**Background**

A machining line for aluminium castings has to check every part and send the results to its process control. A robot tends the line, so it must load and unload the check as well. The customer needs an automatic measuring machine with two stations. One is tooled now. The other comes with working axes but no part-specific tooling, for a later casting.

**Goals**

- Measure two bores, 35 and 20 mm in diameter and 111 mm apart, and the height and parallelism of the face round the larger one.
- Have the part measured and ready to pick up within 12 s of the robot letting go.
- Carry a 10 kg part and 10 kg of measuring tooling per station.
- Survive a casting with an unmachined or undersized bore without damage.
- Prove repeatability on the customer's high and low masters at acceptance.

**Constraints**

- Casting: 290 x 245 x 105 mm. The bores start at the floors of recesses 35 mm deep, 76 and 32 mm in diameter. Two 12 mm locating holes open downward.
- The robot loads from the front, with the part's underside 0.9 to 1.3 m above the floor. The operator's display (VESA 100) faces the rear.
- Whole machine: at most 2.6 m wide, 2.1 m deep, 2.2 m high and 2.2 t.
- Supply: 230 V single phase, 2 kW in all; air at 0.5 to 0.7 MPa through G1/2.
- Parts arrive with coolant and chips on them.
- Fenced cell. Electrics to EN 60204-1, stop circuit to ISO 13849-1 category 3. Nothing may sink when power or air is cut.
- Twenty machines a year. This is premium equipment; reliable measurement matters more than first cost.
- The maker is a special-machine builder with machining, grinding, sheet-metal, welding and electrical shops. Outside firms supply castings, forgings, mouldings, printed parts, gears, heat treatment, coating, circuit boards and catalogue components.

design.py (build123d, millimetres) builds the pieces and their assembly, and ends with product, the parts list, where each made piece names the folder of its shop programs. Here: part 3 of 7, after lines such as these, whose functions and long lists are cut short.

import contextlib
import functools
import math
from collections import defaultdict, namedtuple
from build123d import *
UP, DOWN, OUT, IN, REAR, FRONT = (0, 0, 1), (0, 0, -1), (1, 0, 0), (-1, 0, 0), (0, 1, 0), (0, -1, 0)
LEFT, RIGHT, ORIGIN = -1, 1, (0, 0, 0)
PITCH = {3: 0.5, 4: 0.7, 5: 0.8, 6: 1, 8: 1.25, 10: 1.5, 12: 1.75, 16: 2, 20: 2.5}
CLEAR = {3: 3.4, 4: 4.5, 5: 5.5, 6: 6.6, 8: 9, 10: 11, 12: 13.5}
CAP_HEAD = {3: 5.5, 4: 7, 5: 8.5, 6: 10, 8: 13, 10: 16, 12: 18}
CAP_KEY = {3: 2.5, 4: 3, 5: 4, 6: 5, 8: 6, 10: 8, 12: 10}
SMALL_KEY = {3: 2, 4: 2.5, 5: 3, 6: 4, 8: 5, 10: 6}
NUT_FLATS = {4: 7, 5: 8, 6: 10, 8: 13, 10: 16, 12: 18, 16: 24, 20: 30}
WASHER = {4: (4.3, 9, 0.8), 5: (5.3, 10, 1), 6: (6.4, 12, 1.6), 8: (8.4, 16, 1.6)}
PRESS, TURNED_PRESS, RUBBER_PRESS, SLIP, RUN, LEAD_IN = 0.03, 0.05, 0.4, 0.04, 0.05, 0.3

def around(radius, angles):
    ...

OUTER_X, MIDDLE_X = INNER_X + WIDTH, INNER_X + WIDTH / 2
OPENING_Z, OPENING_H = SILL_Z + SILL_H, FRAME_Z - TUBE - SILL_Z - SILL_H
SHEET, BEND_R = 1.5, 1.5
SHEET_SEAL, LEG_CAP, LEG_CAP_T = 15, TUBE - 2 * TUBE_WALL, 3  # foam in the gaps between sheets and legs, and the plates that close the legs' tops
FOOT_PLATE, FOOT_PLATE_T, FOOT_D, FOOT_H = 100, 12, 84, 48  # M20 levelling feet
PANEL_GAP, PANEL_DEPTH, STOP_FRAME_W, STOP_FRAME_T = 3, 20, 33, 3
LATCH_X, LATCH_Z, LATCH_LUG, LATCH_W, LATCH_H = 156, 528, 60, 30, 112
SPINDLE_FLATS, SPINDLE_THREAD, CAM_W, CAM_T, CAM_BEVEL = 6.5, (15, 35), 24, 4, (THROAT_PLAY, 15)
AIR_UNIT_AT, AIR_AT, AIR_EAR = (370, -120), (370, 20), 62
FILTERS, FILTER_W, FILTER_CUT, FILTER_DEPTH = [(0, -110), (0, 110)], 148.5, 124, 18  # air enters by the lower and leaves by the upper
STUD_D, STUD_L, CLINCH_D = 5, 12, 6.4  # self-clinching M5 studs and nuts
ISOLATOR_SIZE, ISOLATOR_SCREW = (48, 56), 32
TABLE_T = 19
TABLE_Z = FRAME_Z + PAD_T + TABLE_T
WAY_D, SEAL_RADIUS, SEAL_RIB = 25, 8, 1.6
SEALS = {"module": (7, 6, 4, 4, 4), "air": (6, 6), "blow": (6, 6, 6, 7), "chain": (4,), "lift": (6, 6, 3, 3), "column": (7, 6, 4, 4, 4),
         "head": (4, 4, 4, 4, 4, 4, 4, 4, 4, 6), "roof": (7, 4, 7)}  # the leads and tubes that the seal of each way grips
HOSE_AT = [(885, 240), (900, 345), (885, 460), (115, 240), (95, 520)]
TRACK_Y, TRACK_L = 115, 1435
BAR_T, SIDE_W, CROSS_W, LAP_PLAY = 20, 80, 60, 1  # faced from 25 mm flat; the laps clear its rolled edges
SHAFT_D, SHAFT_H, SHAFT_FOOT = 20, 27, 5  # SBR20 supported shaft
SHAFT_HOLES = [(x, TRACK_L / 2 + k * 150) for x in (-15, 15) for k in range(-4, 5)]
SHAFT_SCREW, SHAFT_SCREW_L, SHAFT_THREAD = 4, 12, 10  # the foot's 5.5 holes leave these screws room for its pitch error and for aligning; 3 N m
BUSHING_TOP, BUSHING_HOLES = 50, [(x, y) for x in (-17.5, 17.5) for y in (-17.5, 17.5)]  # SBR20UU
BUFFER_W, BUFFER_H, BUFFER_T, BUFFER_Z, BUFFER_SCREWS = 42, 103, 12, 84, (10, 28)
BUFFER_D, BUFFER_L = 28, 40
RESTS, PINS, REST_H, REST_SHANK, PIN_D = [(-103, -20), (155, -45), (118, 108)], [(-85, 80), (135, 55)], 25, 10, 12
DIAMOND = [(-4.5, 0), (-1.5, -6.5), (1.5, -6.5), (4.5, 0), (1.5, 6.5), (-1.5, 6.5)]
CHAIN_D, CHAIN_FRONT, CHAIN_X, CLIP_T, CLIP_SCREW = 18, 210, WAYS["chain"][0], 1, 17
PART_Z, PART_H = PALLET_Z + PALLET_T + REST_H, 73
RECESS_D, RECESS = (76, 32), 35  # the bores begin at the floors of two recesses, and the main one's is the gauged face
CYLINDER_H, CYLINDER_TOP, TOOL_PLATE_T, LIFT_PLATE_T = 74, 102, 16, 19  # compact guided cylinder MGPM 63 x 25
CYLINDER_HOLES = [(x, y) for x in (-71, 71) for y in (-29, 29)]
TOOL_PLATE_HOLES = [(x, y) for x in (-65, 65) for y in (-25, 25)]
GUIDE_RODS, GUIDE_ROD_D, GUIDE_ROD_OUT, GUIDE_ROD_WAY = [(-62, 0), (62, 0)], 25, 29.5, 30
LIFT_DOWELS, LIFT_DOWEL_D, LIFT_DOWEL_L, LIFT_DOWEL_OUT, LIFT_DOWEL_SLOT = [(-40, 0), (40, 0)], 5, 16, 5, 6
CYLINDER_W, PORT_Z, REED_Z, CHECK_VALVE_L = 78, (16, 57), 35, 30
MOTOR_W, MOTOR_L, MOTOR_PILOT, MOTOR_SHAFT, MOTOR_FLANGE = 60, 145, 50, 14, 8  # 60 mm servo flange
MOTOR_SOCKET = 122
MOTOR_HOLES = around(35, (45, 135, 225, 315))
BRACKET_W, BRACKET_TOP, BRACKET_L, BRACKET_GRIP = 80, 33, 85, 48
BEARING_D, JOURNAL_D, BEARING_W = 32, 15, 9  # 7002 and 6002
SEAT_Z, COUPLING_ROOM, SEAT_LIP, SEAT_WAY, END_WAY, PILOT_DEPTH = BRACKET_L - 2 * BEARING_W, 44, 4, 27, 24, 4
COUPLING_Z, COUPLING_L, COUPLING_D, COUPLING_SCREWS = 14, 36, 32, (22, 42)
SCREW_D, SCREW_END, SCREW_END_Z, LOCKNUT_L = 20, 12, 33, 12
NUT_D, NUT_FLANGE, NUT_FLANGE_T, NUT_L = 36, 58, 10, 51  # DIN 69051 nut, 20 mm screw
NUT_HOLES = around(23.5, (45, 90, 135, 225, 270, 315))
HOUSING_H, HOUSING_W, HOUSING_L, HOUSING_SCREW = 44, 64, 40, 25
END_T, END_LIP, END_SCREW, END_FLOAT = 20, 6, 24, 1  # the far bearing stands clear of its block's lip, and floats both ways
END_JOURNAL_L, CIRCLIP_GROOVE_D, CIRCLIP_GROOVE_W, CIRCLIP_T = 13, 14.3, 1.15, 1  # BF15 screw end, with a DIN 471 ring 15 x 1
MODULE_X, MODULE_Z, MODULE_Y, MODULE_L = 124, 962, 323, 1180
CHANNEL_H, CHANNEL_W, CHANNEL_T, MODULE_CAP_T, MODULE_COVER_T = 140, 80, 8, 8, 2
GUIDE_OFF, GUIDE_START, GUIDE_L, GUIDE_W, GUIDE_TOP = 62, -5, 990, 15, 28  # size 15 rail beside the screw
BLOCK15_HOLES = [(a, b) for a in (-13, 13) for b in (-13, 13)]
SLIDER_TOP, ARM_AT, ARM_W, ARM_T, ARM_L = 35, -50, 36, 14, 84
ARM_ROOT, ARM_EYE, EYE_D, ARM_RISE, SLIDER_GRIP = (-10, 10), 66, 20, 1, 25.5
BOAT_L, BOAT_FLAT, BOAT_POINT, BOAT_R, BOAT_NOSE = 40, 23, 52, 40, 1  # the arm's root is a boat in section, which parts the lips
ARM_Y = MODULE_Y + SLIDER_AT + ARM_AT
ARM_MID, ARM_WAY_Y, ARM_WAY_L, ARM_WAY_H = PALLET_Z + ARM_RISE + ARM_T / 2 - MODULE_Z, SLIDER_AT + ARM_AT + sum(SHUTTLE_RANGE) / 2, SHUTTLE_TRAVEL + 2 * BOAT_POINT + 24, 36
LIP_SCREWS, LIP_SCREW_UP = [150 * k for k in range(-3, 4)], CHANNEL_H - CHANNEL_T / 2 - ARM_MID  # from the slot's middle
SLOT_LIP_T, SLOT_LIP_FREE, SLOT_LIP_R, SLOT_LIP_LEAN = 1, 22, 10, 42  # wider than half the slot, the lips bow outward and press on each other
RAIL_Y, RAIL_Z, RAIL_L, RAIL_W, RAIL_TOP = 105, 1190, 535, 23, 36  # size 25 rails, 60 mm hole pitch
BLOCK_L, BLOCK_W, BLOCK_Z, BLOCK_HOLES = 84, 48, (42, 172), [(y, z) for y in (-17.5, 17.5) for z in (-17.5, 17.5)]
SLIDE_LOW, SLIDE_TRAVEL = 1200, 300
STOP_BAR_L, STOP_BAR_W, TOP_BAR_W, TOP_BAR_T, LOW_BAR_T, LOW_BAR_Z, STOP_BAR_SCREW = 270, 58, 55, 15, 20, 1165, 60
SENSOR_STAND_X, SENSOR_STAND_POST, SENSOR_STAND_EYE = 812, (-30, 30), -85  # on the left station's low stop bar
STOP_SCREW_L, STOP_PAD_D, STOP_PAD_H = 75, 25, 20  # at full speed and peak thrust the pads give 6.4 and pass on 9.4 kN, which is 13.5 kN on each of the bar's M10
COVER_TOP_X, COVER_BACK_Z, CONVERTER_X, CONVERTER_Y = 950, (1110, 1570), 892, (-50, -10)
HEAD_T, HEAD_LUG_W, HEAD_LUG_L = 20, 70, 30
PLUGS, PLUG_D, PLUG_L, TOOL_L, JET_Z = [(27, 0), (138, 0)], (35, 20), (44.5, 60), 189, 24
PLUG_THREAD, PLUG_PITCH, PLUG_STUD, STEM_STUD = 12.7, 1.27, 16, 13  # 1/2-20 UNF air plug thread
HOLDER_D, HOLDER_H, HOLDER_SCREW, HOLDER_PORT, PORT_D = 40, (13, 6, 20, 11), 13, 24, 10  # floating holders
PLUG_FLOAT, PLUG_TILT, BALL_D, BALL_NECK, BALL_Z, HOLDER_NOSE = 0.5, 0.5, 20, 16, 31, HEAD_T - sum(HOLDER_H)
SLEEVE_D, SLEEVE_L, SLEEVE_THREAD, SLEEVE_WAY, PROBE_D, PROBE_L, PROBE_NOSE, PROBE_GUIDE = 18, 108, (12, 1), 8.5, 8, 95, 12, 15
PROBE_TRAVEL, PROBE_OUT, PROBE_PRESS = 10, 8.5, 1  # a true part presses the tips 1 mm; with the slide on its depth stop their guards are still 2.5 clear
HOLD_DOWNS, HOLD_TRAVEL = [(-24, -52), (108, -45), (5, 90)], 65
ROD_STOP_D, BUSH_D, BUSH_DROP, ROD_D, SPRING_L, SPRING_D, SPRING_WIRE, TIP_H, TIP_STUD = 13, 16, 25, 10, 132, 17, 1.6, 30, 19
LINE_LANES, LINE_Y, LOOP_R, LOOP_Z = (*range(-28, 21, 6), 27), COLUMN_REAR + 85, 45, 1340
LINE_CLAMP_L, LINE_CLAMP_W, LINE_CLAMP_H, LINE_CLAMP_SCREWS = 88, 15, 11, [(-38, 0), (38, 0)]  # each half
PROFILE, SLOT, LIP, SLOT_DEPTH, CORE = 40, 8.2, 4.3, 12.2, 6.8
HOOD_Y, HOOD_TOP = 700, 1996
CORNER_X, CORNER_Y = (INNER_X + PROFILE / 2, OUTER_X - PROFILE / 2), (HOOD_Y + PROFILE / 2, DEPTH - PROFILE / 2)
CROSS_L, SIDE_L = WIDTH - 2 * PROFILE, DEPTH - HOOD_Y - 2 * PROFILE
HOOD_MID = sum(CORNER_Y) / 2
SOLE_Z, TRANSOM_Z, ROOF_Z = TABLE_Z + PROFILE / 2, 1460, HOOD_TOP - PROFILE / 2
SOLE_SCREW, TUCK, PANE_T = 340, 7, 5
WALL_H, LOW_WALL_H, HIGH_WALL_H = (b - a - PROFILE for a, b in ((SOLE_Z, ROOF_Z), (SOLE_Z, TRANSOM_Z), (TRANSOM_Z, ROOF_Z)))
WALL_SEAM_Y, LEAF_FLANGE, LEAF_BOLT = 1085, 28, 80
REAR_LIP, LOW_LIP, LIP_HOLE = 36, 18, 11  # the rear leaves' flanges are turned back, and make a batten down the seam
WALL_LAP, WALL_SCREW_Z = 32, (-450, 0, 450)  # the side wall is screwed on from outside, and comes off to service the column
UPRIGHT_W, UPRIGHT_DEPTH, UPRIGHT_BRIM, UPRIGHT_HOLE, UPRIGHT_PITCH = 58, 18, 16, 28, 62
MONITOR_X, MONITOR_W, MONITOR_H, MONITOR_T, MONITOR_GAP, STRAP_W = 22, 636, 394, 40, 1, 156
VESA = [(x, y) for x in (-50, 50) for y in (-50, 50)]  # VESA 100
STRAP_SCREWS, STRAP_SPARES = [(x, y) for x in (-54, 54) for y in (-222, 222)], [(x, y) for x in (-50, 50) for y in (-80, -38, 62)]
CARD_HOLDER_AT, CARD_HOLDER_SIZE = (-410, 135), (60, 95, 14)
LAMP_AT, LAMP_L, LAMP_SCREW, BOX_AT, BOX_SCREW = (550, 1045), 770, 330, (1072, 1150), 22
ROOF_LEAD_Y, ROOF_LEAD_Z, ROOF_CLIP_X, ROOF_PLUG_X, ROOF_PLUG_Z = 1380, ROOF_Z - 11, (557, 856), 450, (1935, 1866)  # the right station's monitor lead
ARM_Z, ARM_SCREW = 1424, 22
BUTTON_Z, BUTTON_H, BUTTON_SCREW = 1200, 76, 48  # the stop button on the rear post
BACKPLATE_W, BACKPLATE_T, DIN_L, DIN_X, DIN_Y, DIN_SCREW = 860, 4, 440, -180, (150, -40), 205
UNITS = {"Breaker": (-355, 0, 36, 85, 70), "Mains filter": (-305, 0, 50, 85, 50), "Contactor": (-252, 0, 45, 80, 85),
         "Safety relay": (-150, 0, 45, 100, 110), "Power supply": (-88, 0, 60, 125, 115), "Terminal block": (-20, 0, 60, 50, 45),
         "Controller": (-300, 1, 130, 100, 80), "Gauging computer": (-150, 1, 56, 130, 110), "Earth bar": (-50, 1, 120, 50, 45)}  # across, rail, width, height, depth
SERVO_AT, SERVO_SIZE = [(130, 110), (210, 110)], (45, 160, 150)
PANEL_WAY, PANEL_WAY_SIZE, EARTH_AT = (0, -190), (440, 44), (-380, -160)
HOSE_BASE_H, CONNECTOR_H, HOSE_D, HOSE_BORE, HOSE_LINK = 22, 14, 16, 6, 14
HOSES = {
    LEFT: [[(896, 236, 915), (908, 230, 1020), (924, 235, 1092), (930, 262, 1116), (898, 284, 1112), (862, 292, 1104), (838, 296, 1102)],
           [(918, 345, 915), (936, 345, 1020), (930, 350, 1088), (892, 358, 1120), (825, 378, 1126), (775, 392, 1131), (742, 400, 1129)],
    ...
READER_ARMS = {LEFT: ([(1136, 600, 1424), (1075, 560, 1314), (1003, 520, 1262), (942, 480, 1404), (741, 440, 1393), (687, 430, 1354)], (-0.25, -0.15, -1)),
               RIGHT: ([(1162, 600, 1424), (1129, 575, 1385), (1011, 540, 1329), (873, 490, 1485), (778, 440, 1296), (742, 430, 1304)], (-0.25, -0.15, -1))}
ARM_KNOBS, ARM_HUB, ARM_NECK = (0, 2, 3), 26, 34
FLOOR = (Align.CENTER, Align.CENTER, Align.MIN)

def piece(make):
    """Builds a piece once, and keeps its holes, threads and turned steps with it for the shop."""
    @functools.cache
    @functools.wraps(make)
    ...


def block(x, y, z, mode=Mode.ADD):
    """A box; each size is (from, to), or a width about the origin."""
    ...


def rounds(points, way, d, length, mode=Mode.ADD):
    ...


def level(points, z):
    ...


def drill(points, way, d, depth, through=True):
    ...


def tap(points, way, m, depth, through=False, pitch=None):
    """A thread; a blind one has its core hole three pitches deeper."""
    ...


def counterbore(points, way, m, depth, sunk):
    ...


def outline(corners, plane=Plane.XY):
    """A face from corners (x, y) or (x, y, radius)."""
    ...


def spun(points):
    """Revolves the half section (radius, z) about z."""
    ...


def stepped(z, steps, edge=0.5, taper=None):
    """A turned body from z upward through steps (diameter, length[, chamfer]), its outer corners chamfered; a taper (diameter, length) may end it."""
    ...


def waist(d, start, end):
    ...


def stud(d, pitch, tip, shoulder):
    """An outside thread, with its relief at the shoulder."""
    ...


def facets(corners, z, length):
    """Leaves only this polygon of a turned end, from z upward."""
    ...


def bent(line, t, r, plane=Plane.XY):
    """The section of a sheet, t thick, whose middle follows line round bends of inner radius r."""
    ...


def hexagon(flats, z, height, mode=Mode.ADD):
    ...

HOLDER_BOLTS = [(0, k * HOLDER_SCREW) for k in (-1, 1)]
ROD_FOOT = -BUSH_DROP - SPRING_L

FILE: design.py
@piece
def make_hold_down_rod():
    """From the head plate's underside; its shoulder meets the bush at the end of the travel."""
    with BuildPart() as rod:
        stepped(ROD_FOOT - TIP_STUD, [(8, TIP_STUD, 0.8), (ROD_STOP_D, SPRING_L - HOLD_TRAVEL), (ROD_D - RUN, HOLD_TRAVEL + BUSH_DROP + HEAD_T, 0.3), (8, 13, 0.8)])
        stud(8, PITCH[8], ROD_FOOT - TIP_STUD, ROD_FOOT)
        stud(8, PITCH[8], HEAD_T + 13, HEAD_T)
    return rod.part


@piece
def make_spring(wire, length):
    with BuildPart() as spring:
        with BuildSketch():
            Circle(SPRING_D / 2)
            Circle(SPRING_D / 2 - wire, mode=Mode.SUBTRACT)
        extrude(amount=length)
    return spring.part


@piece
def make_hold_down_tip():
    with BuildPart() as tip:
        stepped(-TIP_H, [(24, TIP_H, 2)])
        tap([(0, 0, 0)], DOWN, 8, TIP_STUD + 3)
    return tip.part


# Enclosure

def profile_section():
    half = PROFILE / 2
    slot = [(-SLOT / 2, half), (-SLOT / 2, half - LIP), (-10, half - LIP), (-10, half - LIP - 2.5), (-4.5, half - SLOT_DEPTH),
            (4.5, half - SLOT_DEPTH), (10, half - LIP - 2.5), (10, half - LIP), (SLOT / 2, half - LIP), (SLOT / 2, half)]
    with BuildSketch(Plane.YZ) as section:
        RectangleRounded(PROFILE, PROFILE, 3)
        with PolarLocations(0, 4):
            Polygon(*slot[::-1], align=None, mode=Mode.SUBTRACT)
        with GridLocations(30, 30, 2, 2):
            Rectangle(5.6, 5.6, mode=Mode.SUBTRACT)
        Circle(CORE / 2, mode=Mode.SUBTRACT)
    return section.sketch


@piece
def make_corner_post(transom):
    """Along x from its foot; the cross holes let a key reach the rails' end screws."""
    with BuildPart() as post:
        extrude(profile_section(), HOOD_TOP - TABLE_Z, dir=OUT)
        for z in (SOLE_Z, ROOF_Z, TRANSOM_Z)[:2 + transom]:
            drill([(z - TABLE_Z, 0, PROFILE / 2)], DOWN, 7, PROFILE)
            drill([(z - TABLE_Z, PROFILE / 2, 0)], FRONT, 7, PROFILE)
    return post.part


@piece
def make_hood_rail(length, sole):
    with BuildPart() as rail:
        extrude(profile_section(), length / 2, both=True)
        for k in (-1, 1):
            tap([(k * length / 2, 0, 0)], (-k, 0, 0), 8, 20, True)
        if sole:
            counterbore([(k * SOLE_SCREW, 0, PROFILE / 2) for k in (-1, 1)], DOWN, 8, PROFILE, SLOT_DEPTH + 0.8)
    return rail.part


def leaf_bolts(high, lipped):
    return [k * y for y in (high / 2 - LEAF_BOLT, LEAF_BOLT) for k in (-1, 1)] if lipped else [-high / 2 + LEAF_BOLT, 0, high / 2 - LEAF_BOLT]


def leaf_line(wide, lap=TUCK, lip=0):
    return [(wide + lap, 0), (SHEET / 2, 0), (SHEET / 2, LEAF_FLANGE)] + [(lip, LEAF_FLANGE)] * bool(lip)


def wall_screws(wide):
    """A side leaf's screws: in its post, and in the two rails."""
    return [(wide + PROFILE / 2, y) for y in WALL_SCREW_Z], [(wide / 2, k * (WALL_H + PROFILE) / 2) for k in (-1, 1)]


@piece
def make_leaf(wide, high, lap, lip=0):
    """Half of a wall: it meets its neighbour at x = 0 with a flange. On three sides a rear leaf tucks into the slots, and a side leaf laps the frame."""
    notch = SHEET + BEND_R + 1
    with BuildPart() as leaf:
        extrude(bent(leaf_line(wide, lap, lip), SHEET, BEND_R, Plane.XZ), high / 2 - (0.1 if lap == TUCK else 2), both=True)
        block((notch, wide - 2 if lap == TUCK else wide + lap), high + 2 * lap, SHEET)
        rounds([(0, y, LEAF_FLANGE - 10) for y in leaf_bolts(high, lip)], OUT, CLEAR[5], SHEET, Mode.SUBTRACT)
        if lip:
            rounds([(LIP_HOLE, 0, LEAF_FLANGE - SHEET / 2)], UP, CLEAR[5], SHEET, Mode.SUBTRACT)
        if lap == WALL_LAP:
            rounds(level(sum(wall_screws(wide), []), -SHEET / 2), UP, CLEAR[6] + 0.4, SHEET, Mode.SUBTRACT)
    return leaf.part


_half, _low = UPRIGHT_W / 2 - SHEET / 2, SHEET / 2
UPRIGHT_LINE = [(-_half - UPRIGHT_BRIM, _low), (-_half, _low), (-_half, UPRIGHT_DEPTH), (_half, UPRIGHT_DEPTH), (_half, _low), (_half + UPRIGHT_BRIM, _low)]


@piece
def make_upright(high):
    with BuildPart() as upright:
        extrude(bent(UPRIGHT_LINE, SHEET, BEND_R, Plane.XZ), high / 2 - 4, both=True)
        with Locations((0, 0, UPRIGHT_DEPTH)), GridLocations(0, UPRIGHT_PITCH, 1, int(high // UPRIGHT_PITCH)):
            Cylinder(UPRIGHT_HOLE / 2, SHEET, mode=Mode.SUBTRACT)
    return upright.part


def tucked(wide, high):
    """A panel that reaches into the slots on all sides, notched at the corners."""
    Rectangle(wide + 2 * TUCK, high - 4)
    Rectangle(wide - 4, high + 2 * TUCK)


@piece
def make_monitor_wall():
    with BuildPart() as wall:
        with BuildSketch():
            tucked(CROSS_L, HIGH_WALL_H)
            with Locations((MONITOR_X, 0)):  # the screen looks to the rear
                RectangleRounded(MONITOR_W - 24, MONITOR_H - 40, 4, mode=Mode.SUBTRACT)
                with Locations(*STRAP_SCREWS):
                    Circle(CLINCH_D / 2, mode=Mode.SUBTRACT)
        extrude(amount=SHEET / 2, both=True)
    return wall.part


_half, _top = MONITOR_H / 2 + 8, MONITOR_GAP + MONITOR_T + SHEET / 2
STRAP_LINE = [(-HIGH_WALL_H / 2 + 4, _low), (-_half, _low), (-_half, _top), (_half, _top), (_half, _low), (HIGH_WALL_H / 2 - 4, _low)]


@piece
def make_monitor_strap():
    """Comes off the wall with the monitor on it."""
    with BuildPart() as strap:
        extrude(bent(STRAP_LINE, SHEET, BEND_R, Plane.YZ), STRAP_W / 2, both=True)
        rounds(level(VESA + STRAP_SPARES, MONITOR_GAP + MONITOR_T), UP, CLEAR[4], SHEET, Mode.SUBTRACT)
        rounds(level(STRAP_SCREWS, 0), UP, CLEAR[5] + 0.5, SHEET, Mode.SUBTRACT)
    return strap.part


ROOF_SCREWS = [(LAMP_AT[0] + k * LAMP_SCREW, LAMP_AT[1]) for k in (-1, 1)] + [(BOX_AT[0], BOX_AT[1] + k * BOX_SCREW) for k in (-1, 1)]


@piece
def make_roof():
    with BuildPart() as roof:
        with BuildSketch():
            tucked(CROSS_L, SIDE_L)
            with Locations(*[(x - MIDDLE_X, y - HOOD_MID) for x, y in ROOF_SCREWS]):
                Circle(CLEAR[5] / 2, mode=Mode.SUBTRACT)
        extrude(amount=SHEET / 2, both=True)
    return roof.part


@piece
def make_pane():
    with BuildPart() as pane:
        with BuildSketch():
            Rectangle(SIDE_L + 2 * TUCK, WALL_H + 2 * TUCK)
            with GridLocations(SIDE_L + 2 * TUCK, WALL_H + 2 * TUCK, 2, 2):
                RectangleRounded(24, 24, 3, mode=Mode.SUBTRACT)
        extrude(amount=PANE_T / 2, both=True)
    return pane.part


# Bought parts, drawn simply

@piece
def make_cap_screw(m, length):
    tip, r = min(0.12 * m, 0.6), CAP_HEAD[m] / 2
    with BuildPart() as screw:
        spun([(0, -length), (m / 2 - tip, -length), (m / 2, tip - length), (m / 2, 0), (r, 0), (r, 0.9 * m), (r - 0.1 * m, m), (0, m)])
        hexagon(CAP_KEY[m], 0.45 * m, m, Mode.SUBTRACT)
    return screw.part


@piece
def make_shaft_screw():
    """A cap screw with a captive washer, ISO 10644, from the washer's underside."""
    (_, d, t), cap = WASHER[SHAFT_SCREW], make_cap_screw(SHAFT_SCREW, SHAFT_SCREW_L)
    with BuildPart() as screw:
        with Locations((0, 0, t)):
            add(cap)
        rounds([ORIGIN], UP, d, t)
    return screw.part


@piece
def make_button_screw(m, length):
    tip, r, h = min(0.12 * m, 0.6), {3: 5.7, 4: 7.6, 5: 9.5, 6: 10.5, 8: 14}[m] / 2, 0.55 * m
    with BuildPart() as screw:
        spun([(0, -length), (m / 2 - tip, -length), (m / 2, tip - length), (m / 2, 0), (r, 0), (r, 0.15 * h), (0.9 * r, 0.4 * h), (0.44 * r, h), (0, h)])
        hexagon(SMALL_KEY[m], 0.35 * h, h, Mode.SUBTRACT)
    return screw.part


@piece
def make_sunk_screw(m, length):
    with BuildPart() as screw:
        spun([(0, -length), (0.4 * m, -length), (m / 2, 0.1 * m - length), (m / 2, -0.62 * m), (1.12 * m, 0), (0, 0)])
        hexagon(SMALL_KEY[m], -0.44 * m, m, Mode.SUBTRACT)
    return screw.part


@piece
def make_set_screw(m, length):
    tip = min(0.12 * m, 0.6)
    with BuildPart() as screw:
        spun([(0, -length), (m / 2 - tip, -length), (m / 2, tip - length), (m / 2, 0), (0, 0)])
        hexagon(m / 2, -0.49 * m, m, Mode.SUBTRACT)
    return screw.part


@piece
def make_hex_bolt(m, length, head):
    with BuildPart() as bolt:
        spun([(0, -length), (m / 2 - 0.6, -length), (m / 2, 0.6 - length), (m / 2, 0), (0, 0)])
        hexagon(NUT_FLATS[m], 0, head)
    return bolt.part


@piece
def make_nut(m, flats, high):
    with BuildPart() as nut:
        hexagon(flats, 0, high)
        Cylinder(m / 2, high, align=FLOOR, mode=Mode.SUBTRACT)
    return nut.part


@piece
def make_lock_nut(m, steel, high):
    r = 0.47 * NUT_FLATS[m]
    with BuildPart() as nut:
        hexagon(NUT_FLATS[m], 0, steel)
        spun([(0, steel), (r, steel), (r, high - 0.1 * m), (0.85 * r, high), (0, high)])
        Cylinder(m / 2, high, align=FLOOR, mode=Mode.SUBTRACT)
    return nut.part


@piece
def make_bearing_nut():
    """Its nose bears on the inner ring only; a socket reaches it from the motor's side."""
    with BuildPart() as nut:
        hexagon(22, 0, LOCKNUT_L - 3)
        rounds([(0, 0, 0)], UP, 20, LOCKNUT_L)
        rounds([(0, 0, 0)], UP, JOURNAL_D, LOCKNUT_L, Mode.SUBTRACT)
    return nut.part


@piece
def make_clinch_nut():
    with BuildPart() as nut:
        spun([(2.5, -0.9), (CLINCH_D / 2, -0.9), (CLINCH_D / 2, 0), (4.35, 0), (4.35, 2), (2.5, 2)])
    return nut.part


@piece
def make_clinch_stud(d):
    with BuildPart() as pin:
        spun([(0, 0), (d / 2, 0), (d / 2, STUD_L - 0.12 * d), (0.38 * d, STUD_L), (0, STUD_L)])
    return pin.part


@piece
def make_dowel(d, length):
    with BuildPart() as dowel:
        stepped(0, [(d, length, d / 10)])
    return dowel.part


@piece
def make_relieved_dowel():
    """Its lower end is a diamond, relieved along x."""
    with BuildPart() as dowel:
        stepped(0, [(10, 40, 1)])
        facets([(x * 0.8, y * 0.8) for x, y in DIAMOND], 0, 18)
    return dowel.part


@piece
def make_ring(bore, d, high):
    with BuildPart() as ring:
        with BuildSketch():
            Circle(d / 2)
            Circle(bore / 2, mode=Mode.SUBTRACT)
        extrude(amount=high)
    return ring.part


@piece
def make_levelling_foot():
    r = FOOT_D / 2
    with BuildPart() as foot:
        spun([(0, 0), (r, 0), (r, 14), (r - 6, FOOT_H - 6), (r - 14, FOOT_H), (10, FOOT_H), (10, 165), (0, 165)])
        hexagon(24, FOOT_H, 14)
    return foot.part


@piece
def make_latch():
    """Flush quarter-turn latch: the plate lies on z = 0, the barrel points to +z. Its handle is drawn folded, as part of the plate"""
    with BuildPart() as latch:
        with BuildSketch():
            with Locations((0, 30)):
                RectangleRounded(LATCH_W, LATCH_H, 3)
        extrude(amount=-4)
        with BuildSketch(Plane.XY.offset(-4)):
            with Locations((0, 32)):
                SlotOverall(86, 21, rotation=90)
            with Locations((0, 41)):
                SlotOverall(63, 16, rotation=90, mode=Mode.SUBTRACT)
        extrude(amount=2.5, mode=Mode.SUBTRACT)
        rounds([(0, 0, 0)], UP, 16, 14)
        rounds([(0, LATCH_LUG, 0)], UP, 8, 5)
        rounds([(0, 0, -4)], UP, 8.06, 18, Mode.SUBTRACT)
        for k in (-1, 1):  # the quarter in which the spindle's wings turn
            extrude(outline([(-k, -k), (6.3 * k, -k), (6.3 * k, 6.3 * k, 6), (-k, 6.3 * k)], Plane.XY.offset(3.95)), 4.1, mode=Mode.SUBTRACT)
    return latch.part


@piece
def make_latch_spindle():
    start, end = SPINDLE_THREAD
    with BuildPart() as spindle:
        stepped(-4, [(14, 2.5), (8, end + 1.5)])
        block(12, 2, (4, 8))
        for k in (-1, 1):
            block(9, (k * SPINDLE_FLATS / 2, k * 5), (start, end), Mode.SUBTRACT)
    return spindle.part


@piece
def make_panel_button():
    with BuildPart() as button:
        spun([(0, -PANEL_GAP), (4.2, -PANEL_GAP), (5, 0), (0, 0)])
    return button.part


@piece
def make_ring_seal(length, across, wide, high):
    """A sealing strip laid all round and bonded end to end, drawn solid and at its free height"""
    with BuildPart() as seal:
        with BuildSketch():
            RectangleRounded(length, across, wide)
            RectangleRounded(length - 2 * wide, across - 2 * wide, 2, mode=Mode.SUBTRACT)
        extrude(amount=high)
    return seal.part


@piece
def make_sheet_seal():
    """Drawn as the sheet presses it."""
    with BuildPart() as seal:
        block(SHEET_SEAL, OPENING_H, (-SHEET_SEAL, 0))
    return seal.part


@piece
def make_vent_filter():
    """Its louvred front lies on z = 0 and comes off to change the mat, which is drawn as part of it"""
    half, barb = FILTER_CUT / 2 - 0.2, FILTER_CUT / 2 + 0.5
    with BuildPart() as vent:
        with BuildSketch():
            RectangleRounded(FILTER_W, FILTER_W, 5)
            with GridLocations(0, 12, 1, 10):
                Rectangle(FILTER_CUT - 8, 6, mode=Mode.SUBTRACT)
        extrude(amount=6)
        with BuildSketch():
            RectangleRounded(2 * half, 2 * half, 3)
        extrude(amount=-FILTER_DEPTH)
        block(2 * half - 3, 2 * half - 3, (-FILTER_DEPTH, -1), Mode.SUBTRACT)
        for k in (-1, 1):
            extrude(outline([(k * half, -SHEET), (k * barb, -SHEET), (k * half, -SHEET - 4)], Plane.XZ), 15, both=True)
    return vent.part


@piece
def make_gland():
    with BuildPart() as gland:
        spun([(3.6, -8), (6, -8), (6, 5.5), (8.4, 5.5), (8.4, 16), (6, 22), (3.6, 22)])
        hexagon(15, 0, 3.5)
        rounds([(0, 0, 0)], UP, 7.2, 4, Mode.SUBTRACT)
    return gland.part


@piece
def make_air_inlet():
    """G1/2 bulkhead union."""
    with BuildPart() as inlet:
        hexagon(27, 0, 20)
        rounds([(0, 0, 0)], DOWN, 20, 20)
        rounds([(0, 0, -20)], UP, 10.2, 40, Mode.SUBTRACT)
        rounds([(0, 0, 6)], UP, 20.955, 14, Mode.SUBTRACT)
    return inlet.part


@piece
def make_isolator():
    """Its front plate lies on z = 0."""
    with BuildPart() as isolator:
        block(76, 76, (0, 10))
        rounds([(0, 0, 10)], UP, 46, 8)
        block(12, 46, (18, 34))
        block(*ISOLATOR_SIZE, (-60, 0))
        rounds([(k * ISOLATOR_SCREW, 0, 0) for k in (-1, 1)], UP, 4, 8, Mode.SUBTRACT)
    return isolator.part


@piece
def make_din_rail():
    """EN 60715 rail, 35 x 7.5."""
    with BuildPart() as rail:
        extrude(bent([(-17.5, 7), (-13, 7), (-13, 0.5), (13, 0.5), (13, 7), (17.5, 7)], 1, 0.8, Plane.YZ), DIN_L / 2, both=True)
        rounds([(k * DIN_SCREW, 0, 0) for k in (-1, 1)], UP, CLEAR[4], 1, Mode.SUBTRACT)
    return rail.part


@piece
def make_rail_unit(name):
    """A case with terminal ledges, which clips on the rail."""
    w, h, d = UNITS[name][2:]
    with BuildPart() as unit:
        block(w, h, (7.5, 0.7 * d))
        block(w, 0.6 * h, (7.5, d))
        for k in (-1, 1):
            extrude(outline([(k * 17.5, 7.5), (k * 17.5, 6.5), (k * 16.9, 6.5), (k * 17.8, 4), (k * 19, 4), (k * 19, 7.5)], Plane.YZ), w / 2, both=True)
            with Locations((0, k * 0.4 * h, 0.7 * d)), GridLocations(9, 0, int(w // 10), 1):
                Cylinder(2.5, 8, mode=Mode.SUBTRACT)
    return unit.part


@piece
def make_servo_drive():
    w, h, d = SERVO_SIZE
    with BuildPart() as drive:
        block(w, h, (0, d))
        block(w, h + 30, (0, 4))
        for y, length in ((45, 36), (0, 30), (-45, 26)):  # plugs: mains, motor, encoder
            block(16, (y - length / 2, y + length / 2), (d, d + 14))
        rounds([(0, k * (h / 2 + 8), 0) for k in (-1, 1)], UP, CLEAR[4], 4, Mode.SUBTRACT)
    return drive.part


def air_ears():
    block(2 * AIR_EAR + 14, 24, (0, 4))
    rounds([(k * AIR_EAR, 0, 0) for k in (-1, 1)], UP, CLEAR[5], 4, Mode.SUBTRACT)


@piece
def make_valve_manifold():
    with BuildPart() as manifold:
        block(96, 70, (0, 26))
        for x in (-30, 0, 30):
            block((x - 9, x + 9), (-35, 65), (26, 56))
        air_ears()
    return manifold.part


@piece
def make_air_unit():
    with BuildPart() as unit:
        block(100, 44, (0, 52))
        rounds([(x, -22, 28) for x in (-26, 26)], FRONT, 38, 75)
        rounds([(x, 22, 28) for x in (-26, 26)], REAR, 30, 40)
        rounds([(0, 0, 52)], UP, 40, 20)
        air_ears()
        for k in (-1, 1):  # G1/2 ports
            rounds([(k * 50, 0, 28)], (-k, 0, 0), 20.955, 14, Mode.SUBTRACT)
    return unit.part


@piece
def make_dump_valve():
    """Its G1/2 outlet points to -z; the coil stands above it, and the silencer below."""
    with BuildPart() as valve:
        block(56, 50, (0, 48))
        rounds([(0, 0, 0)], DOWN, 20.955, 12)
        block(30, (25, 62), (6, 42))
        rounds([(0, -25, 24)], FRONT, 22, 36)
    return valve.part


@piece
def make_check_valve():
    """Its G1/4 stud points to -z."""
    with BuildPart() as valve:
        hexagon(19, 0, 8)
        rounds([(0, 0, 0)], UP, 18, CHECK_VALVE_L)
        rounds([(0, 0, 0)], DOWN, 13.16, 9)
        rounds([(-14, 0, 18)], OUT, 9, 28)  # pilot ports
    return valve.part


@piece
def make_earth_lug():
    with BuildPart() as lug:
        with BuildSketch():
            with Locations((0, 7)):
                SlotOverall(25, 11, rotation=90)
            Circle(2.65, mode=Mode.SUBTRACT)
        extrude(amount=1)
        block(5, (10, 19), (1, 5))
    return lug.part


def seal_holes(count):
    """Nine at most on a circle, and a tenth in its middle."""
    ring = min(count, 9)
    return around(SEAL_RADIUS, [360 * k / ring for k in range(ring)]) + [(0, 0)] * (count - ring)


@piece
def make_grommet(leads):
    """A rubber plug with a sealing rib, and a slit hole that grips each lead; the slits are not drawn"""
    r = (WAY_D + RUBBER_PRESS) / 2
    rib = [(r, -7), (WAY_D / 2 + SEAL_RIB, -4), (WAY_D / 2 + SEAL_RIB, -2), (r, -1)]
    with BuildPart() as grommet:
        spun([(0, -TABLE_T - 2), (r, -TABLE_T - 2), *rib, (r, 0), (17, 0), (16, 3), (0, 3)])
        for place, d in zip(seal_holes(len(leads)), leads):
            rounds(level([place], 3), DOWN, d, TABLE_T + 5, Mode.SUBTRACT)
    return grommet.part


def lip_section(x, hand, lean):
    """A lip that bows outward by this angle, as far as its width or the slot's middle lets it."""
    t, a = SLOT_LIP_T, math.radians(lean)
    r = SLOT_LIP_R + t / 2
    knee = ARM_WAY_H / 2 - r * math.tan(a / 2)
    leg = min(SLOT_LIP_FREE - r * a + r * math.tan(a / 2), (knee - t / 2 * math.sin(a)) / math.cos(a))
    line = [(CHANNEL_H - ARM_MID, t / 2), (knee, t / 2), (knee - leg * math.cos(a), t / 2 + leg * math.sin(a))]
    return bent([(hand * y, z) for y, z in line], t, SLOT_LIP_R, Plane.YZ.offset(x))


@piece
def make_slot_lip(hand):
    """One of two flat strips that meet over the module's slot, along x from its middle. It is drawn as it lies round the arm's boat; its ends are trimmed to lie flat."""
    arm, end = ARM_Y - MODULE_Y - ARM_WAY_Y, ARM_WAY_L / 2
    leans = [(-end, 8), (arm - BOAT_POINT, SLOT_LIP_LEAN), (arm - BOAT_FLAT, 90), (arm + BOAT_FLAT, 90), (arm + BOAT_POINT, SLOT_LIP_LEAN), (end - 25, SLOT_LIP_LEAN), (end, 8)]
    with BuildPart() as lip:
        loft([lip_section(x, hand, lean) for x, lean in leans], ruled=True)
        rounds([(x, hand * LIP_SCREW_UP, -1) for x in LIP_SCREWS], UP, 4, SLOT_LIP_T + 2, Mode.SUBTRACT)
    return lip.part


@piece
def make_edge_trim():
    long, wide = PANEL_WAY_SIZE
    with BuildPart() as trim:
        for more, depth in ((RUBBER_PRESS, -BACKPLATE_T - 2), (8, 2)):
            with BuildSketch():
                SlotOverall(long + more, wide + more)
                SlotOverall(long - 4, wide - 4, mode=Mode.SUBTRACT)
            extrude(amount=depth)
    return trim.part


@piece
def make_chain_clip():
    """A P-clip on z = 0, its screw at the origin."""
    r = CHAIN_D / 2 + CLIP_T
    with BuildPart() as clip:
        block((-6, CLIP_SCREW), 12, (0, CLIP_T))
        rounds([(CLIP_SCREW, -6, r)], REAR, 2 * r, 12)
        rounds([(CLIP_SCREW, -6, r)], REAR, CHAIN_D, 12, Mode.SUBTRACT)
        rounds([(0, 0, 0)], UP, CLEAR[5], CLIP_T, Mode.SUBTRACT)
    return clip.part


@piece
def make_line_clamp():
    """One half, with its grooves in z = 0."""
    with BuildPart() as half:
        block(LINE_CLAMP_L, LINE_CLAMP_W, (0, LINE_CLAMP_H))
        for x, d in zip(LINE_LANES, SEALS["head"]):
            rounds([(x, -LINE_CLAMP_W / 2, 0)], REAR, d, LINE_CLAMP_W, Mode.SUBTRACT)
        rounds(level(LINE_CLAMP_SCREWS, 0), UP, CLEAR[5], LINE_CLAMP_H, Mode.SUBTRACT)
    return half.part


@piece
def make_driver_bush():
    """Steel sleeves with rubber between; the inner one is the longer."""
    top, r = ARM_T + 2 * ARM_RISE, (EYE_D + PRESS) / 2
    with BuildPart() as bush:
        spun([(4.1, 0), (6.5, 0), (6.5, ARM_RISE), (r, ARM_RISE), (r, top - ARM_RISE), (6.5, top - ARM_RISE), (6.5, top), (4.1, top)])
    return bush.part


@piece
def make_supported_shaft():
    """SBR20, along y from its front end."""
    with BuildPart() as shaft:
        extrude(outline([(-22.5, 0), (22.5, 0), (22.5, SHAFT_FOOT), (9.5, SHAFT_FOOT), (4, 14), (4, 19), (-4, 19), (-4, 14), (-9.5, SHAFT_FOOT), (-22.5, SHAFT_FOOT)], Plane.XZ), -TRACK_L)
        rounds([(0, 0, SHAFT_H)], REAR, SHAFT_D, TRACK_L)
        rounds(level(SHAFT_HOLES, 0), UP, CLEAR[5], SHAFT_FOOT, Mode.SUBTRACT)
        for y, way in ((0, REAR), (TRACK_L, FRONT)):
            rounds([(0, y, BUFFER_SCREWS[1] - BAR_T)], way, 6, 14, Mode.SUBTRACT)
    return shaft.part


@piece
def make_bushing():
    """SBR20UU, from the shaft's foot."""
    with BuildPart() as bushing:
        block(48, 50, (11, BUSHING_TOP))
        rounds([(0, -25, SHAFT_H)], REAR, SHAFT_D + 0.04, 50, Mode.SUBTRACT)
        extrude(outline([(-11, 11), (11, 11), (5, 20), (-5, 20)], Plane.XZ), 25, both=True, mode=Mode.SUBTRACT)
        rounds(level(BUSHING_HOLES, BUSHING_TOP), DOWN, 6, 12, Mode.SUBTRACT)
    return bushing.part


@piece
def make_buffer():
    with BuildPart() as buffer:
        stepped(0, [(18, 14), (BUFFER_D, BUFFER_L - 14, 2)])
        rounds([(0, 0, 0)], UP, 8, 14, Mode.SUBTRACT)
    return buffer.part


@piece
def make_rubber_stop():
    with BuildPart() as stop:
        stepped(-12, [(6, 12), (20, SLIDE_LOW - LOW_BAR_Z - LOW_BAR_T, 1)])
    return stop.part


@piece
def make_buffer_screw():
    """Its polyurethane head hangs from z = 0; a key in the shank's end sets it."""
    with BuildPart() as screw:
        stepped(-STOP_PAD_H, [(STOP_PAD_D, STOP_PAD_H, 1.5), (8, STOP_SCREW_L)])
        hexagon(4, STOP_SCREW_L - 4, 4, Mode.SUBTRACT)
    return screw.part


@piece
def make_proximity_switch(d, length):
    """Its face is at z = 0."""
    with BuildPart() as switch:
        stepped(-length, [(d, length)])
    return switch.part


def locating_holes(z, way):
    """The MGPM 63 has one 5 H7 hole and one 5 H7 slot, in its body and in its plate."""
    (hole, slot), d = LIFT_DOWELS, LIFT_DOWEL_D + 0.01
    with BuildSketch(Plane.XY.offset(z)) as holes:
        with Locations(hole):
            Circle(d / 2)
        with Locations(slot):
            SlotOverall(LIFT_DOWEL_SLOT, d)
    extrude(holes.sketch, LIFT_DOWEL_OUT + 1, dir=way, mode=Mode.SUBTRACT)


@piece
def make_lift_cylinder():
    with BuildPart() as cylinder:
        block(162, CYLINDER_W, (0, CYLINDER_H))
        rounds(level(GUIDE_RODS, 0), UP, GUIDE_ROD_D + RUN, CYLINDER_H, Mode.SUBTRACT)
        rounds([(0, 0, 14)], UP, 20.05, CYLINDER_H, Mode.SUBTRACT)
        rounds(level(CYLINDER_HOLES, 0), UP, 10, 22, Mode.SUBTRACT)
        locating_holes(0, UP)
        rounds([(0, -CYLINDER_W / 2, z) for z in PORT_Z], REAR, 13.16, 12, Mode.SUBTRACT)  # G1/4 ports
        for x in (-50, 50):  # reed switches
            block((x - 3, x + 3), (-CYLINDER_W / 2 - 5, -CYLINDER_W / 2), (REED_Z - 15, REED_Z + 15))
    return cylinder.part

@piece
def make_lift_rods():
    with BuildPart() as rods:
        block(158, 70, (CYLINDER_TOP - TOOL_PLATE_T, CYLINDER_TOP))
        rounds(level(GUIDE_RODS, -GUIDE_ROD_OUT), UP, GUIDE_ROD_D, GUIDE_ROD_OUT + CYLINDER_TOP)
        rounds([(0, 0, 14)], UP, 20, CYLINDER_TOP - 14)
        rounds(level(TOOL_PLATE_HOLES, CYLINDER_TOP), DOWN, 10, TOOL_PLATE_T, Mode.SUBTRACT)
        locating_holes(CYLINDER_TOP, DOWN)
    return rods.part


@piece
def make_casting():
    """The customer's part: a ribbed cover with two recessed bores and three ears"""
    with BuildPart() as casting:
        extrude(outline([(-112, -88, 20), (40, -112, 30), (166, -72, 25), (166, 78, 25), (105, 132, 30), (-108, 132, 25), (-124, 30, 40)]), PART_H)
        for z, way in ((PART_H, -22), (0, 36)):
            for pocket in ([(-92, -42, 8), (-44, -34, 8), (-20, 0, 8), (-30, 62, 8), (-92, 52, 8)], [(-4, -92, 8), (50, -98, 8), (90, -76, 8), (80, -38, 8), (10, -48, 8)],
                           [(78, -16, 8), (112, -16, 8), (112, 70, 8), (90, 112, 8), (34, 112, 8), (34, 56, 8), (66, 36, 8)]):
                extrude(outline(pocket, Plane.XY.offset(z)), way, mode=Mode.SUBTRACT)
        rounds([(x, -90 + (x - 110) / 3, 0) for x in (110, 130, 150)], UP, 15, PART_H - 8)
        for (x, y), (half, high) in (((-96, -72), (17, 28)), ((-70, 2), (30, 32)), ((84, -102), (20, 22))):
            extrude(outline([(x - half, 30), (x + half, 30), (x + half, PART_H + high, half - 1), (x - half, PART_H + high, half - 1)], Plane.XZ.offset(-y)), 5, both=True)
        for (x, y), d, recess_d in zip(PLUGS, PLUG_D, RECESS_D):
            rounds([(x, y, 0)], UP, d, PART_H, Mode.SUBTRACT)
            rounds([(x, y, PART_H)], DOWN, recess_d, RECESS, Mode.SUBTRACT)
        rounds(level(PINS, 0), UP, PIN_D, 16, Mode.SUBTRACT)
    return casting.part


@piece
def make_motor():
    with BuildPart() as motor:
        with BuildSketch():
            RectangleRounded(MOTOR_W, MOTOR_W, 3)
        extrude(amount=-MOTOR_L)
        for x, y in MOTOR_HOLES:
            block((math.copysign(18, x), math.copysign(31, x)), (math.copysign(18, y), math.copysign(31, y)), (-MOTOR_L, -MOTOR_FLANGE), Mode.SUBTRACT)
        rounds([(0, 0, 0)], UP, MOTOR_PILOT, 3)
        block(22, (-MOTOR_W / 2 - 8, 0), (-MOTOR_SOCKET - 14, -MOTOR_SOCKET + 14))  # sockets for power and encoder
        rounds(level(MOTOR_HOLES, 0), DOWN, CLEAR[5], MOTOR_FLANGE, Mode.SUBTRACT)
        rounds([(0, 0, 3)], DOWN, MOTOR_SHAFT + 0.06, 44, Mode.SUBTRACT)
    return motor.part


@piece
def make_motor_shaft():
    with BuildPart() as shaft:
        stepped(-40, [(MOTOR_SHAFT, 70)])
        block((MOTOR_SHAFT / 2 - 1, MOTOR_SHAFT), MOTOR_SHAFT, (10, 30), Mode.SUBTRACT)
    return shaft.part


@piece
def make_coupling():
    with BuildPart() as coupling:
        stepped(COUPLING_Z, [(COUPLING_D, 14), (COUPLING_D - 4, COUPLING_L - 28), (COUPLING_D, 14)])
        rounds([(0, 0, COUPLING_Z)], UP, MOTOR_SHAFT, COUPLING_L / 2, Mode.SUBTRACT)
        rounds([(0, 0, COUPLING_Z)], UP, SCREW_END, COUPLING_L, Mode.SUBTRACT)
        rounds([(0, 0, z) for z in COUPLING_SCREWS], OUT, 5, COUPLING_D, Mode.SUBTRACT)
    return coupling.part


@piece
def make_ball_screw(end):
    neck, shoulder = SEAT_Z - LOCKNUT_L - 2, end + END_LIP + END_FLOAT
    with BuildPart() as screw:
        stepped(SCREW_END_Z, [(SCREW_END, neck - SCREW_END_Z), (JOURNAL_D, BRACKET_L - neck), (SCREW_D, shoulder - BRACKET_L), (JOURNAL_D + 0.01, END_JOURNAL_L)])  # k5 at the far end
        waist(CIRCLIP_GROOVE_D, shoulder + BEARING_W, shoulder + BEARING_W + CIRCLIP_GROOVE_W)
        block((SCREW_END / 2 - 1, SCREW_END), SCREW_END, (SCREW_END_Z, neck - 2), Mode.SUBTRACT)
    return screw.part


@piece
def make_circlip():
    """DIN 471, 15 x 1, as it sits in its groove"""
    r = CIRCLIP_GROOVE_D / 2
    with BuildPart() as ring:
        with BuildSketch():
            with Locations((-0.5, 0)):
                Circle(r + 1.7)
            with Locations(*around(r + 1.8, (-20, 20))):
                Circle(1.8)
                Circle(0.85, mode=Mode.SUBTRACT)
            Circle(r, mode=Mode.SUBTRACT)
            with Locations((r, 0)):
                Rectangle(r, 3, mode=Mode.SUBTRACT)
        extrude(amount=CIRCLIP_T)
    return ring.part


@piece
def make_ball_nut():
    with BuildPart() as nut:
        stepped(0, [(NUT_FLANGE, NUT_FLANGE_T), (NUT_D, NUT_L - NUT_FLANGE_T)])
        block(HOUSING_H, NUT_FLANGE, (0, NUT_L), Mode.INTERSECT)
        rounds([(0, 0, 0)], UP, SCREW_D + 0.08, NUT_L, Mode.SUBTRACT)
        rounds(level(NUT_HOLES, 0), UP, CLEAR[6], NUT_FLANGE_T, Mode.SUBTRACT)
    return nut.part


def rail_section(w, h, play=0):
    """A profile rail on y = 0, with its waist."""
    a, b = w / 2 + play, w / 2 - 0.12 * w + play
    half = [(a, 0), (a, 0.35 * h + play), (b, 0.5 * h + play), (b, 0.62 * h - play), (a, 0.75 * h - play), (a, h + play)]
    return outline(half + [(-x, y) for x, y in half[::-1]])


RAILS = {15: (GUIDE_W, 15, 34, GUIDE_TOP, 61, 4, BLOCK15_HOLES), 25: (RAIL_W, 22, BLOCK_W, RAIL_TOP, BLOCK_L, 6, BLOCK_HOLES)}  # rail, block, screw, holes
RAIL_GRIP, BLOCK_THREAD = {15: 10, 25: 13}, {15: 5, 25: 8}


@piece
def make_profile_rail(size, length, holes):
    w, h, *_, m, _ = RAILS[size]
    with BuildPart() as rail:
        extrude(rail_section(w, h), length)
        counterbore([(0, h, z) for z in holes], FRONT, m, h, h - RAIL_GRIP[size])
    return rail.part


@piece
def make_rail_block(size):
    w, h, wide, top, length, m, holes = RAILS[size]
    with BuildPart() as runner:
        block(wide, (5, top), length - 20)
        block(wide - 1, (5, top - 1), length)  # end caps with wipers
        extrude(rail_section(w, h, 0.03), length / 2, both=True, mode=Mode.SUBTRACT)
        rounds([(x, top, z) for x, z in holes], FRONT, m, BLOCK_THREAD[size], Mode.SUBTRACT)
    return runner.part


@piece
def make_holder(layer):
    """The base, cross slide or ball socket of a floating holder, which hangs from z = 0."""
    top = -sum(HOLDER_H[:layer])
    with BuildPart() as holder:
        stepped(top - HOLDER_H[layer], [(HOLDER_D, HOLDER_H[layer])])
        if layer:  # a key that runs in the layer above
            block(*((30, 10) if layer == 1 else (10, 30)), (top, top + 3))
        if layer < 2:
            length, wide = 30 + 2 * PLUG_FLOAT, 10.04
            block(*((length, wide) if layer == 0 else (wide, length)), (top - HOLDER_H[layer], top - HOLDER_H[layer] + 3), Mode.SUBTRACT)
        rounds([(0, 0, top + 3)], DOWN, 4, 20, Mode.SUBTRACT)
        if layer == 0:  # with the push-in port for the gauge air
            rounds([(0, 0, 0)], UP, PORT_D - SLIP, HOLDER_PORT)
            rounds([(0, 0, 0)], UP, 4, HOLDER_PORT, Mode.SUBTRACT)
            rounds(level(HOLDER_BOLTS, 0), DOWN, 5, 12, Mode.SUBTRACT)
        if layer == 2:
            with Locations((0, 0, -BALL_Z)):
                Sphere(BALL_D / 2 + 0.02, mode=Mode.SUBTRACT)
            rounds([(0, 0, -BALL_Z)], DOWN, BALL_NECK + 1, BALL_D, Mode.SUBTRACT)
    return holder.part


@piece
def make_holder_output():
    """The holder's nose, on the ball that lets the plug tilt."""
    nose = -sum(HOLDER_H)
    with BuildPart() as output:
        stepped(nose, [(HOLDER_D, HOLDER_H[3] - 0.5), (BALL_NECK, 6)])
        with Locations((0, 0, -BALL_Z)):
            Sphere(BALL_D / 2)
        rounds([(0, 0, 0)], DOWN, 4, -nose, Mode.SUBTRACT)
        rounds([(0, 0, nose)], UP, PLUG_THREAD, STEM_STUD + 1, Mode.SUBTRACT)
    return output.part


@piece
def make_probe():
    """From its tip, which a spring inside holds out."""
    with BuildPart() as probe:
        stepped(PROBE_NOSE, [(PROBE_D - 0.02, PROBE_L - PROBE_NOSE)])
        rounds([(0, 0, PROBE_NOSE)], UP, 4.04, PROBE_GUIDE, Mode.SUBTRACT)
        rounds([(0, 0, PROBE_NOSE + PROBE_GUIDE)], UP, 6, 3 + PROBE_TRAVEL, Mode.SUBTRACT)
    return probe.part


@piece
def make_probe_tip():
    with BuildPart() as tip:
        stepped(0, [(4, PROBE_NOSE + PROBE_GUIDE, 1), (5.9, 3, 0.2)])
    return tip.part


@piece
def make_converter():
    with BuildPart() as converter:
        with BuildSketch():
            RectangleRounded(60, 60, 4)
        extrude(amount=78)
        rounds([(0, 0, 78)], UP, 14, 8)
        rounds([(0, k * (CONVERTER_Y[1] - CONVERTER_Y[0]) / 2, 0) for k in (-1, 1)], UP, 4, 9, Mode.SUBTRACT)
    return converter.part


@piece
def make_gasket(length, panel):
    """Clips on a panel's edge, which lies at x = 0, and springs into the slot."""
    with BuildPart() as gasket:
        block((-TUCK, SLOT_DEPTH - TUCK), length, SLOT)
        block((-TUCK, 0), length, panel, Mode.SUBTRACT)
    return gasket.part


@piece
def make_post_cap():
    """Its ribbed pin is drawn plain"""
    with BuildPart() as cap:
        with BuildSketch():
            RectangleRounded(PROFILE, PROFILE, 3)
        extrude(amount=4)
        rounds([(0, 0, 0)], DOWN, CORE + 0.08, 12)
    return cap.part


@piece
def make_slot_nut():
    """From the profile's face, which looks to +z; the slot runs along x."""
    with BuildPart() as nut:
        extrude(outline([(-3.9, -1), (3.9, -1), (3.9, -LIP), (9.5, -LIP), (9.5, -LIP - 2.3), (5.5, -10.5), (-5.5, -10.5), (-9.5, -LIP - 2.3), (-9.5, -LIP), (-3.9, -LIP)], Plane.YZ), 10, both=True)
        rounds([(0, 0, 0)], DOWN, 6, 12, Mode.SUBTRACT)
    return nut.part


@piece
def make_button_box():
    with BuildPart() as box:
        block(PROFILE, BUTTON_H, (0, 50))
        block(30, 2 * BUTTON_SCREW + 18, (0, 5))
        rounds([(0, k * BUTTON_SCREW, 0) for k in (-1, 1)], UP, CLEAR[6], 5, Mode.SUBTRACT)
        rounds([(0, 0, 50)], UP, 24, 16)
        rounds([(0, 0, 66)], UP, 40, 14)
    return box.part


@piece
def make_card_holder():
    wide, high, deep = CARD_HOLDER_SIZE
    with BuildPart() as holder:
        block(wide, high, (0, deep))
        block(wide - 4, (2 - high / 2, high / 2), (2, deep - 2), Mode.SUBTRACT)
    return holder.part


@piece
def make_cable_holder():
    """Lies on z = 0, its screw at the origin."""
    with BuildPart() as holder:
        block(28, 14, (0, 4))
        block((-14, -5), (-7, 31), (0, 10))
        rounds([(0, 0, 0)], UP, CLEAR[4], 4, Mode.SUBTRACT)
    return holder.part


@piece
def make_roof_clip():
    """Its lead runs along x through the origin."""
    top = ROOF_Z - SHEET / 2 - ROOF_LEAD_Z
    with BuildPart() as clip:
        block(20, 20, (top - 2, top))
        block(6, 4, (0, top))
        rounds([(-3, 0, 0)], OUT, 10, 6)
        rounds([(-3, 0, 0)], OUT, 7, 6, Mode.SUBTRACT)
    return clip.part


@piece
def make_tool_tag(wide, length):
    """Hangs from its screw at the origin."""
    with BuildPart() as tag:
        with BuildSketch():
            with Locations((0, 8 - length / 2)):
                RectangleRounded(wide, length, 3)
            Circle(CLEAR[4] / 2, mode=Mode.SUBTRACT)
        extrude(amount=1)
    return tag.part


@piece
def make_sensor_stand():
    """A post and a cross arm with a photoelectric sensor, drawn in one piece as they are clamped; its foot lies on y = 0, its screw at the origin"""
    x, y = SENSOR_STAND_POST
    with BuildPart() as stand:
        block((x - 10, 10), (0, 5), 18)
        rounds([(0, 0, 0)], REAR, CLEAR[6], 5, Mode.SUBTRACT)
        block((x - 9, x + 9), (0, y + 9), 18)
        rounds([(x, y, -66)], UP, 10, 110)
        rounds([(x, y, 0)], IN, 10, 75)
        block((SENSOR_STAND_EYE - 9, SENSOR_STAND_EYE + 9), (y - 10, y + 12), 32)
    return stand.part


@piece
def make_monitor():
    with BuildPart() as monitor:
        with BuildSketch():
            RectangleRounded(MONITOR_W, MONITOR_H, 5)
        extrude(amount=MONITOR_T)
        rounds(level(VESA, MONITOR_T), DOWN, 4, 10, Mode.SUBTRACT)
    return monitor.part


@piece
def make_lamp():
    """Hangs from z = 0."""
    with BuildPart() as lamp:
        block(LAMP_L + 24, 34, (-16, 0))
        for k in (-1, 1):
            block((k * LAMP_L / 2, k * (LAMP_L / 2 + 8)), 30, (-50, -16))
        rounds([(-LAMP_L / 2, 0, -34)], OUT, 26, LAMP_L)
        rounds([(k * LAMP_SCREW, 0, 0) for k in (-1, 1)], DOWN, 5, 10, Mode.SUBTRACT)
    return lamp.part


@piece
def make_junction_box():
    with BuildPart() as box:
        with BuildSketch():
            RectangleRounded(44, 70, 4)
        extrude(amount=-84)
        rounds([(0, k * BOX_SCREW, 0) for k in (-1, 1)], DOWN, 5, 10, Mode.SUBTRACT)
    return box.part


SENSOR_TAIL = (-62, -15, -98)


@piece
def make_wall_sensor():
    """A photoelectric sensor on its bracket, which lies against y = 0."""
    with BuildPart() as sensor:
        block((-78, 24), (-2, 0), 24)
        block((-78, -46), (-28, -2), (-56, 16))
        rounds([SENSOR_TAIL], UP, 16, 42)
        rounds([(k * LIP_HOLE, 0, 0) for k in (-1, 1)], FRONT, CLEAR[5], 2, Mode.SUBTRACT)
    return sensor.part


@piece
def make_hose_base():
    with BuildPart() as base:
        hexagon(32, 0, HOSE_BASE_H)
        rounds([(0, 0, 0)], DOWN, 8, 14)
        rounds([(0, 0, 7)], REAR, 11, 28)  # push-in port
        rounds([(0, 0, 7)], REAR, 6, 28, Mode.SUBTRACT)
        rounds([(0, 0, HOSE_BASE_H)], DOWN, 8, 19, Mode.SUBTRACT)
        rounds([(0, 0, HOSE_BASE_H)], DOWN, 13.16, 10, Mode.SUBTRACT)  # G1/4
    return base.part


@piece
def make_hose_connector():
    with BuildPart() as connector:
        hexagon(17, 0, 6)
        spun([(0, -8), (6.58, -8), (6.58, 6), (8, 9), (5.5, CONNECTOR_H), (0, CONNECTOR_H)])
        rounds([(0, 0, -8)], UP, 6, 30, Mode.SUBTRACT)
    return connector.part


HOSE_Z = TABLE_Z + HOSE_BASE_H + CONNECTOR_H


@functools.cache
def hose_line(side, k):
    x0, y0 = HOSE_AT[k]
    points = [Vector(0, 0, 0), *(Vector(side * (x - x0), y - y0, z - HOSE_Z) for x, y, z in HOSES[side][k])]
    return Edge.make_spline(points, tangents=[Vector(UP), (points[-1] - points[-2]).normalized()])


@piece
def make_hose(side, k):
    """A chain of ball-and-socket links that friction holds, drawn in one piece as it is bent"""
    line = hose_line(side, k)
    links = round(line.length / HOSE_LINK)
    stations = [((i + f) / links, r) for i in range(links) for f, r in ((0, 5.5), (0.3, HOSE_D / 2), (0.65, HOSE_D / 2 - 0.5))] + [(1, 5.5)]
    planes, across = [], Vector(REAR)
    for u, _ in stations:
        way = line.tangent_at(u)
        across = (across - way * across.dot(way)).normalized()
        planes.append(Plane(line.position_at(u), across, way))
    with BuildPart() as hose:
        add(Solid.make_loft([Wire.make_circle(r, plane) for (_, r), plane in zip(stations, planes)], ruled=True))
        add(Solid.make_loft([Wire.make_circle(HOSE_BORE / 2, plane) for plane in (planes[0].offset(-1), *planes[::3], planes[-1].offset(1))], ruled=True), mode=Mode.SUBTRACT)
    return hose.part


@piece
def make_nozzle():
    with BuildPart() as nozzle:
        spun([(3, 0), (5.5, 0), (8, 4), (8, 13), (3.2, 32), (1.6, 32)])
    return nozzle.part


def arm_joints(side):
    """From the arm's foot on the post."""
    return [Vector(side * (x - CORNER_X[1]), y - HOOD_Y, z - ARM_Z) for x, y, z in READER_ARMS[side][0]]


def reader_way(side):
    x, y, z = READER_ARMS[side][1]
    return Vector(side * x, y, z).normalized()


@piece
def make_reader_arm(side):
    """Its joints are clamped by the knobs, and drawn in one piece as they are set"""
    joints = [Vector(0, -22, 0), *arm_joints(side)]
    with BuildPart() as arm:
        block(30, (-6, 0), 2 * ARM_SCREW + 16)
        rounds([(0, 0, k * ARM_SCREW) for k in (-1, 1)], FRONT, CLEAR[6], 6, Mode.SUBTRACT)
        rounds([(0, 0, 0)], FRONT, 24, 34)
        for a, b in zip(joints, joints[1:]):
            rounds([a], b - a, 14, (b - a).length)
        rounds([p + Vector(0, 16, 0) for p in joints[1:]], FRONT, ARM_HUB, 32)
        rounds([joints[-1]], reader_way(side), 12, ARM_NECK)
        rounds([joints[-1] + reader_way(side) * ARM_NECK], reader_way(side), 6, 8)
    return arm.part


@piece
def make_arm_knob():
    with BuildPart() as knob:
        stepped(0, [(20, 14, 1.5)])
        with BuildSketch(Plane.XY.offset(8)):
            SlotOverall(44, 9, rotation=40)
        extrude(amount=14)
    return knob.part


@piece
def make_code_reader():
    with BuildPart() as reader:
        rounds([(0, 0, 0)], UP, 26, 16)
        with BuildSketch(Plane.XY.offset(16)):
            RectangleRounded(46, 36, 6)
        extrude(amount=54)
        rounds([(0, 0, 67)], UP, 24, 3, Mode.SUBTRACT)
        rounds([(0, 0, 0)], UP, 6, 10, Mode.SUBTRACT)
    return reader.part


# Putting it together: every copy's place, body, joins and step of the order
# Screws of the drives and of all that moves go in with medium threadlocker, and the air threads of stems and plugs with sealant; neither is listed as a join

PLACES, BODIES, JOINS, ORDER = defaultdict(list), defaultdict(list, frame=[]), [], []
FASTENERS = {"ISO4762": "Cap screw", "ISO7380": "Button screw", "ISO10642": "Sunk screw", "ISO4026": "Set screw"}
STANDARD = {}


def at(origin, z=UP, x=None):
    return Plane(origin, x, z) if x else Plane(origin, z_dir=z)


def against(way):
    return tuple(-v for v in way)
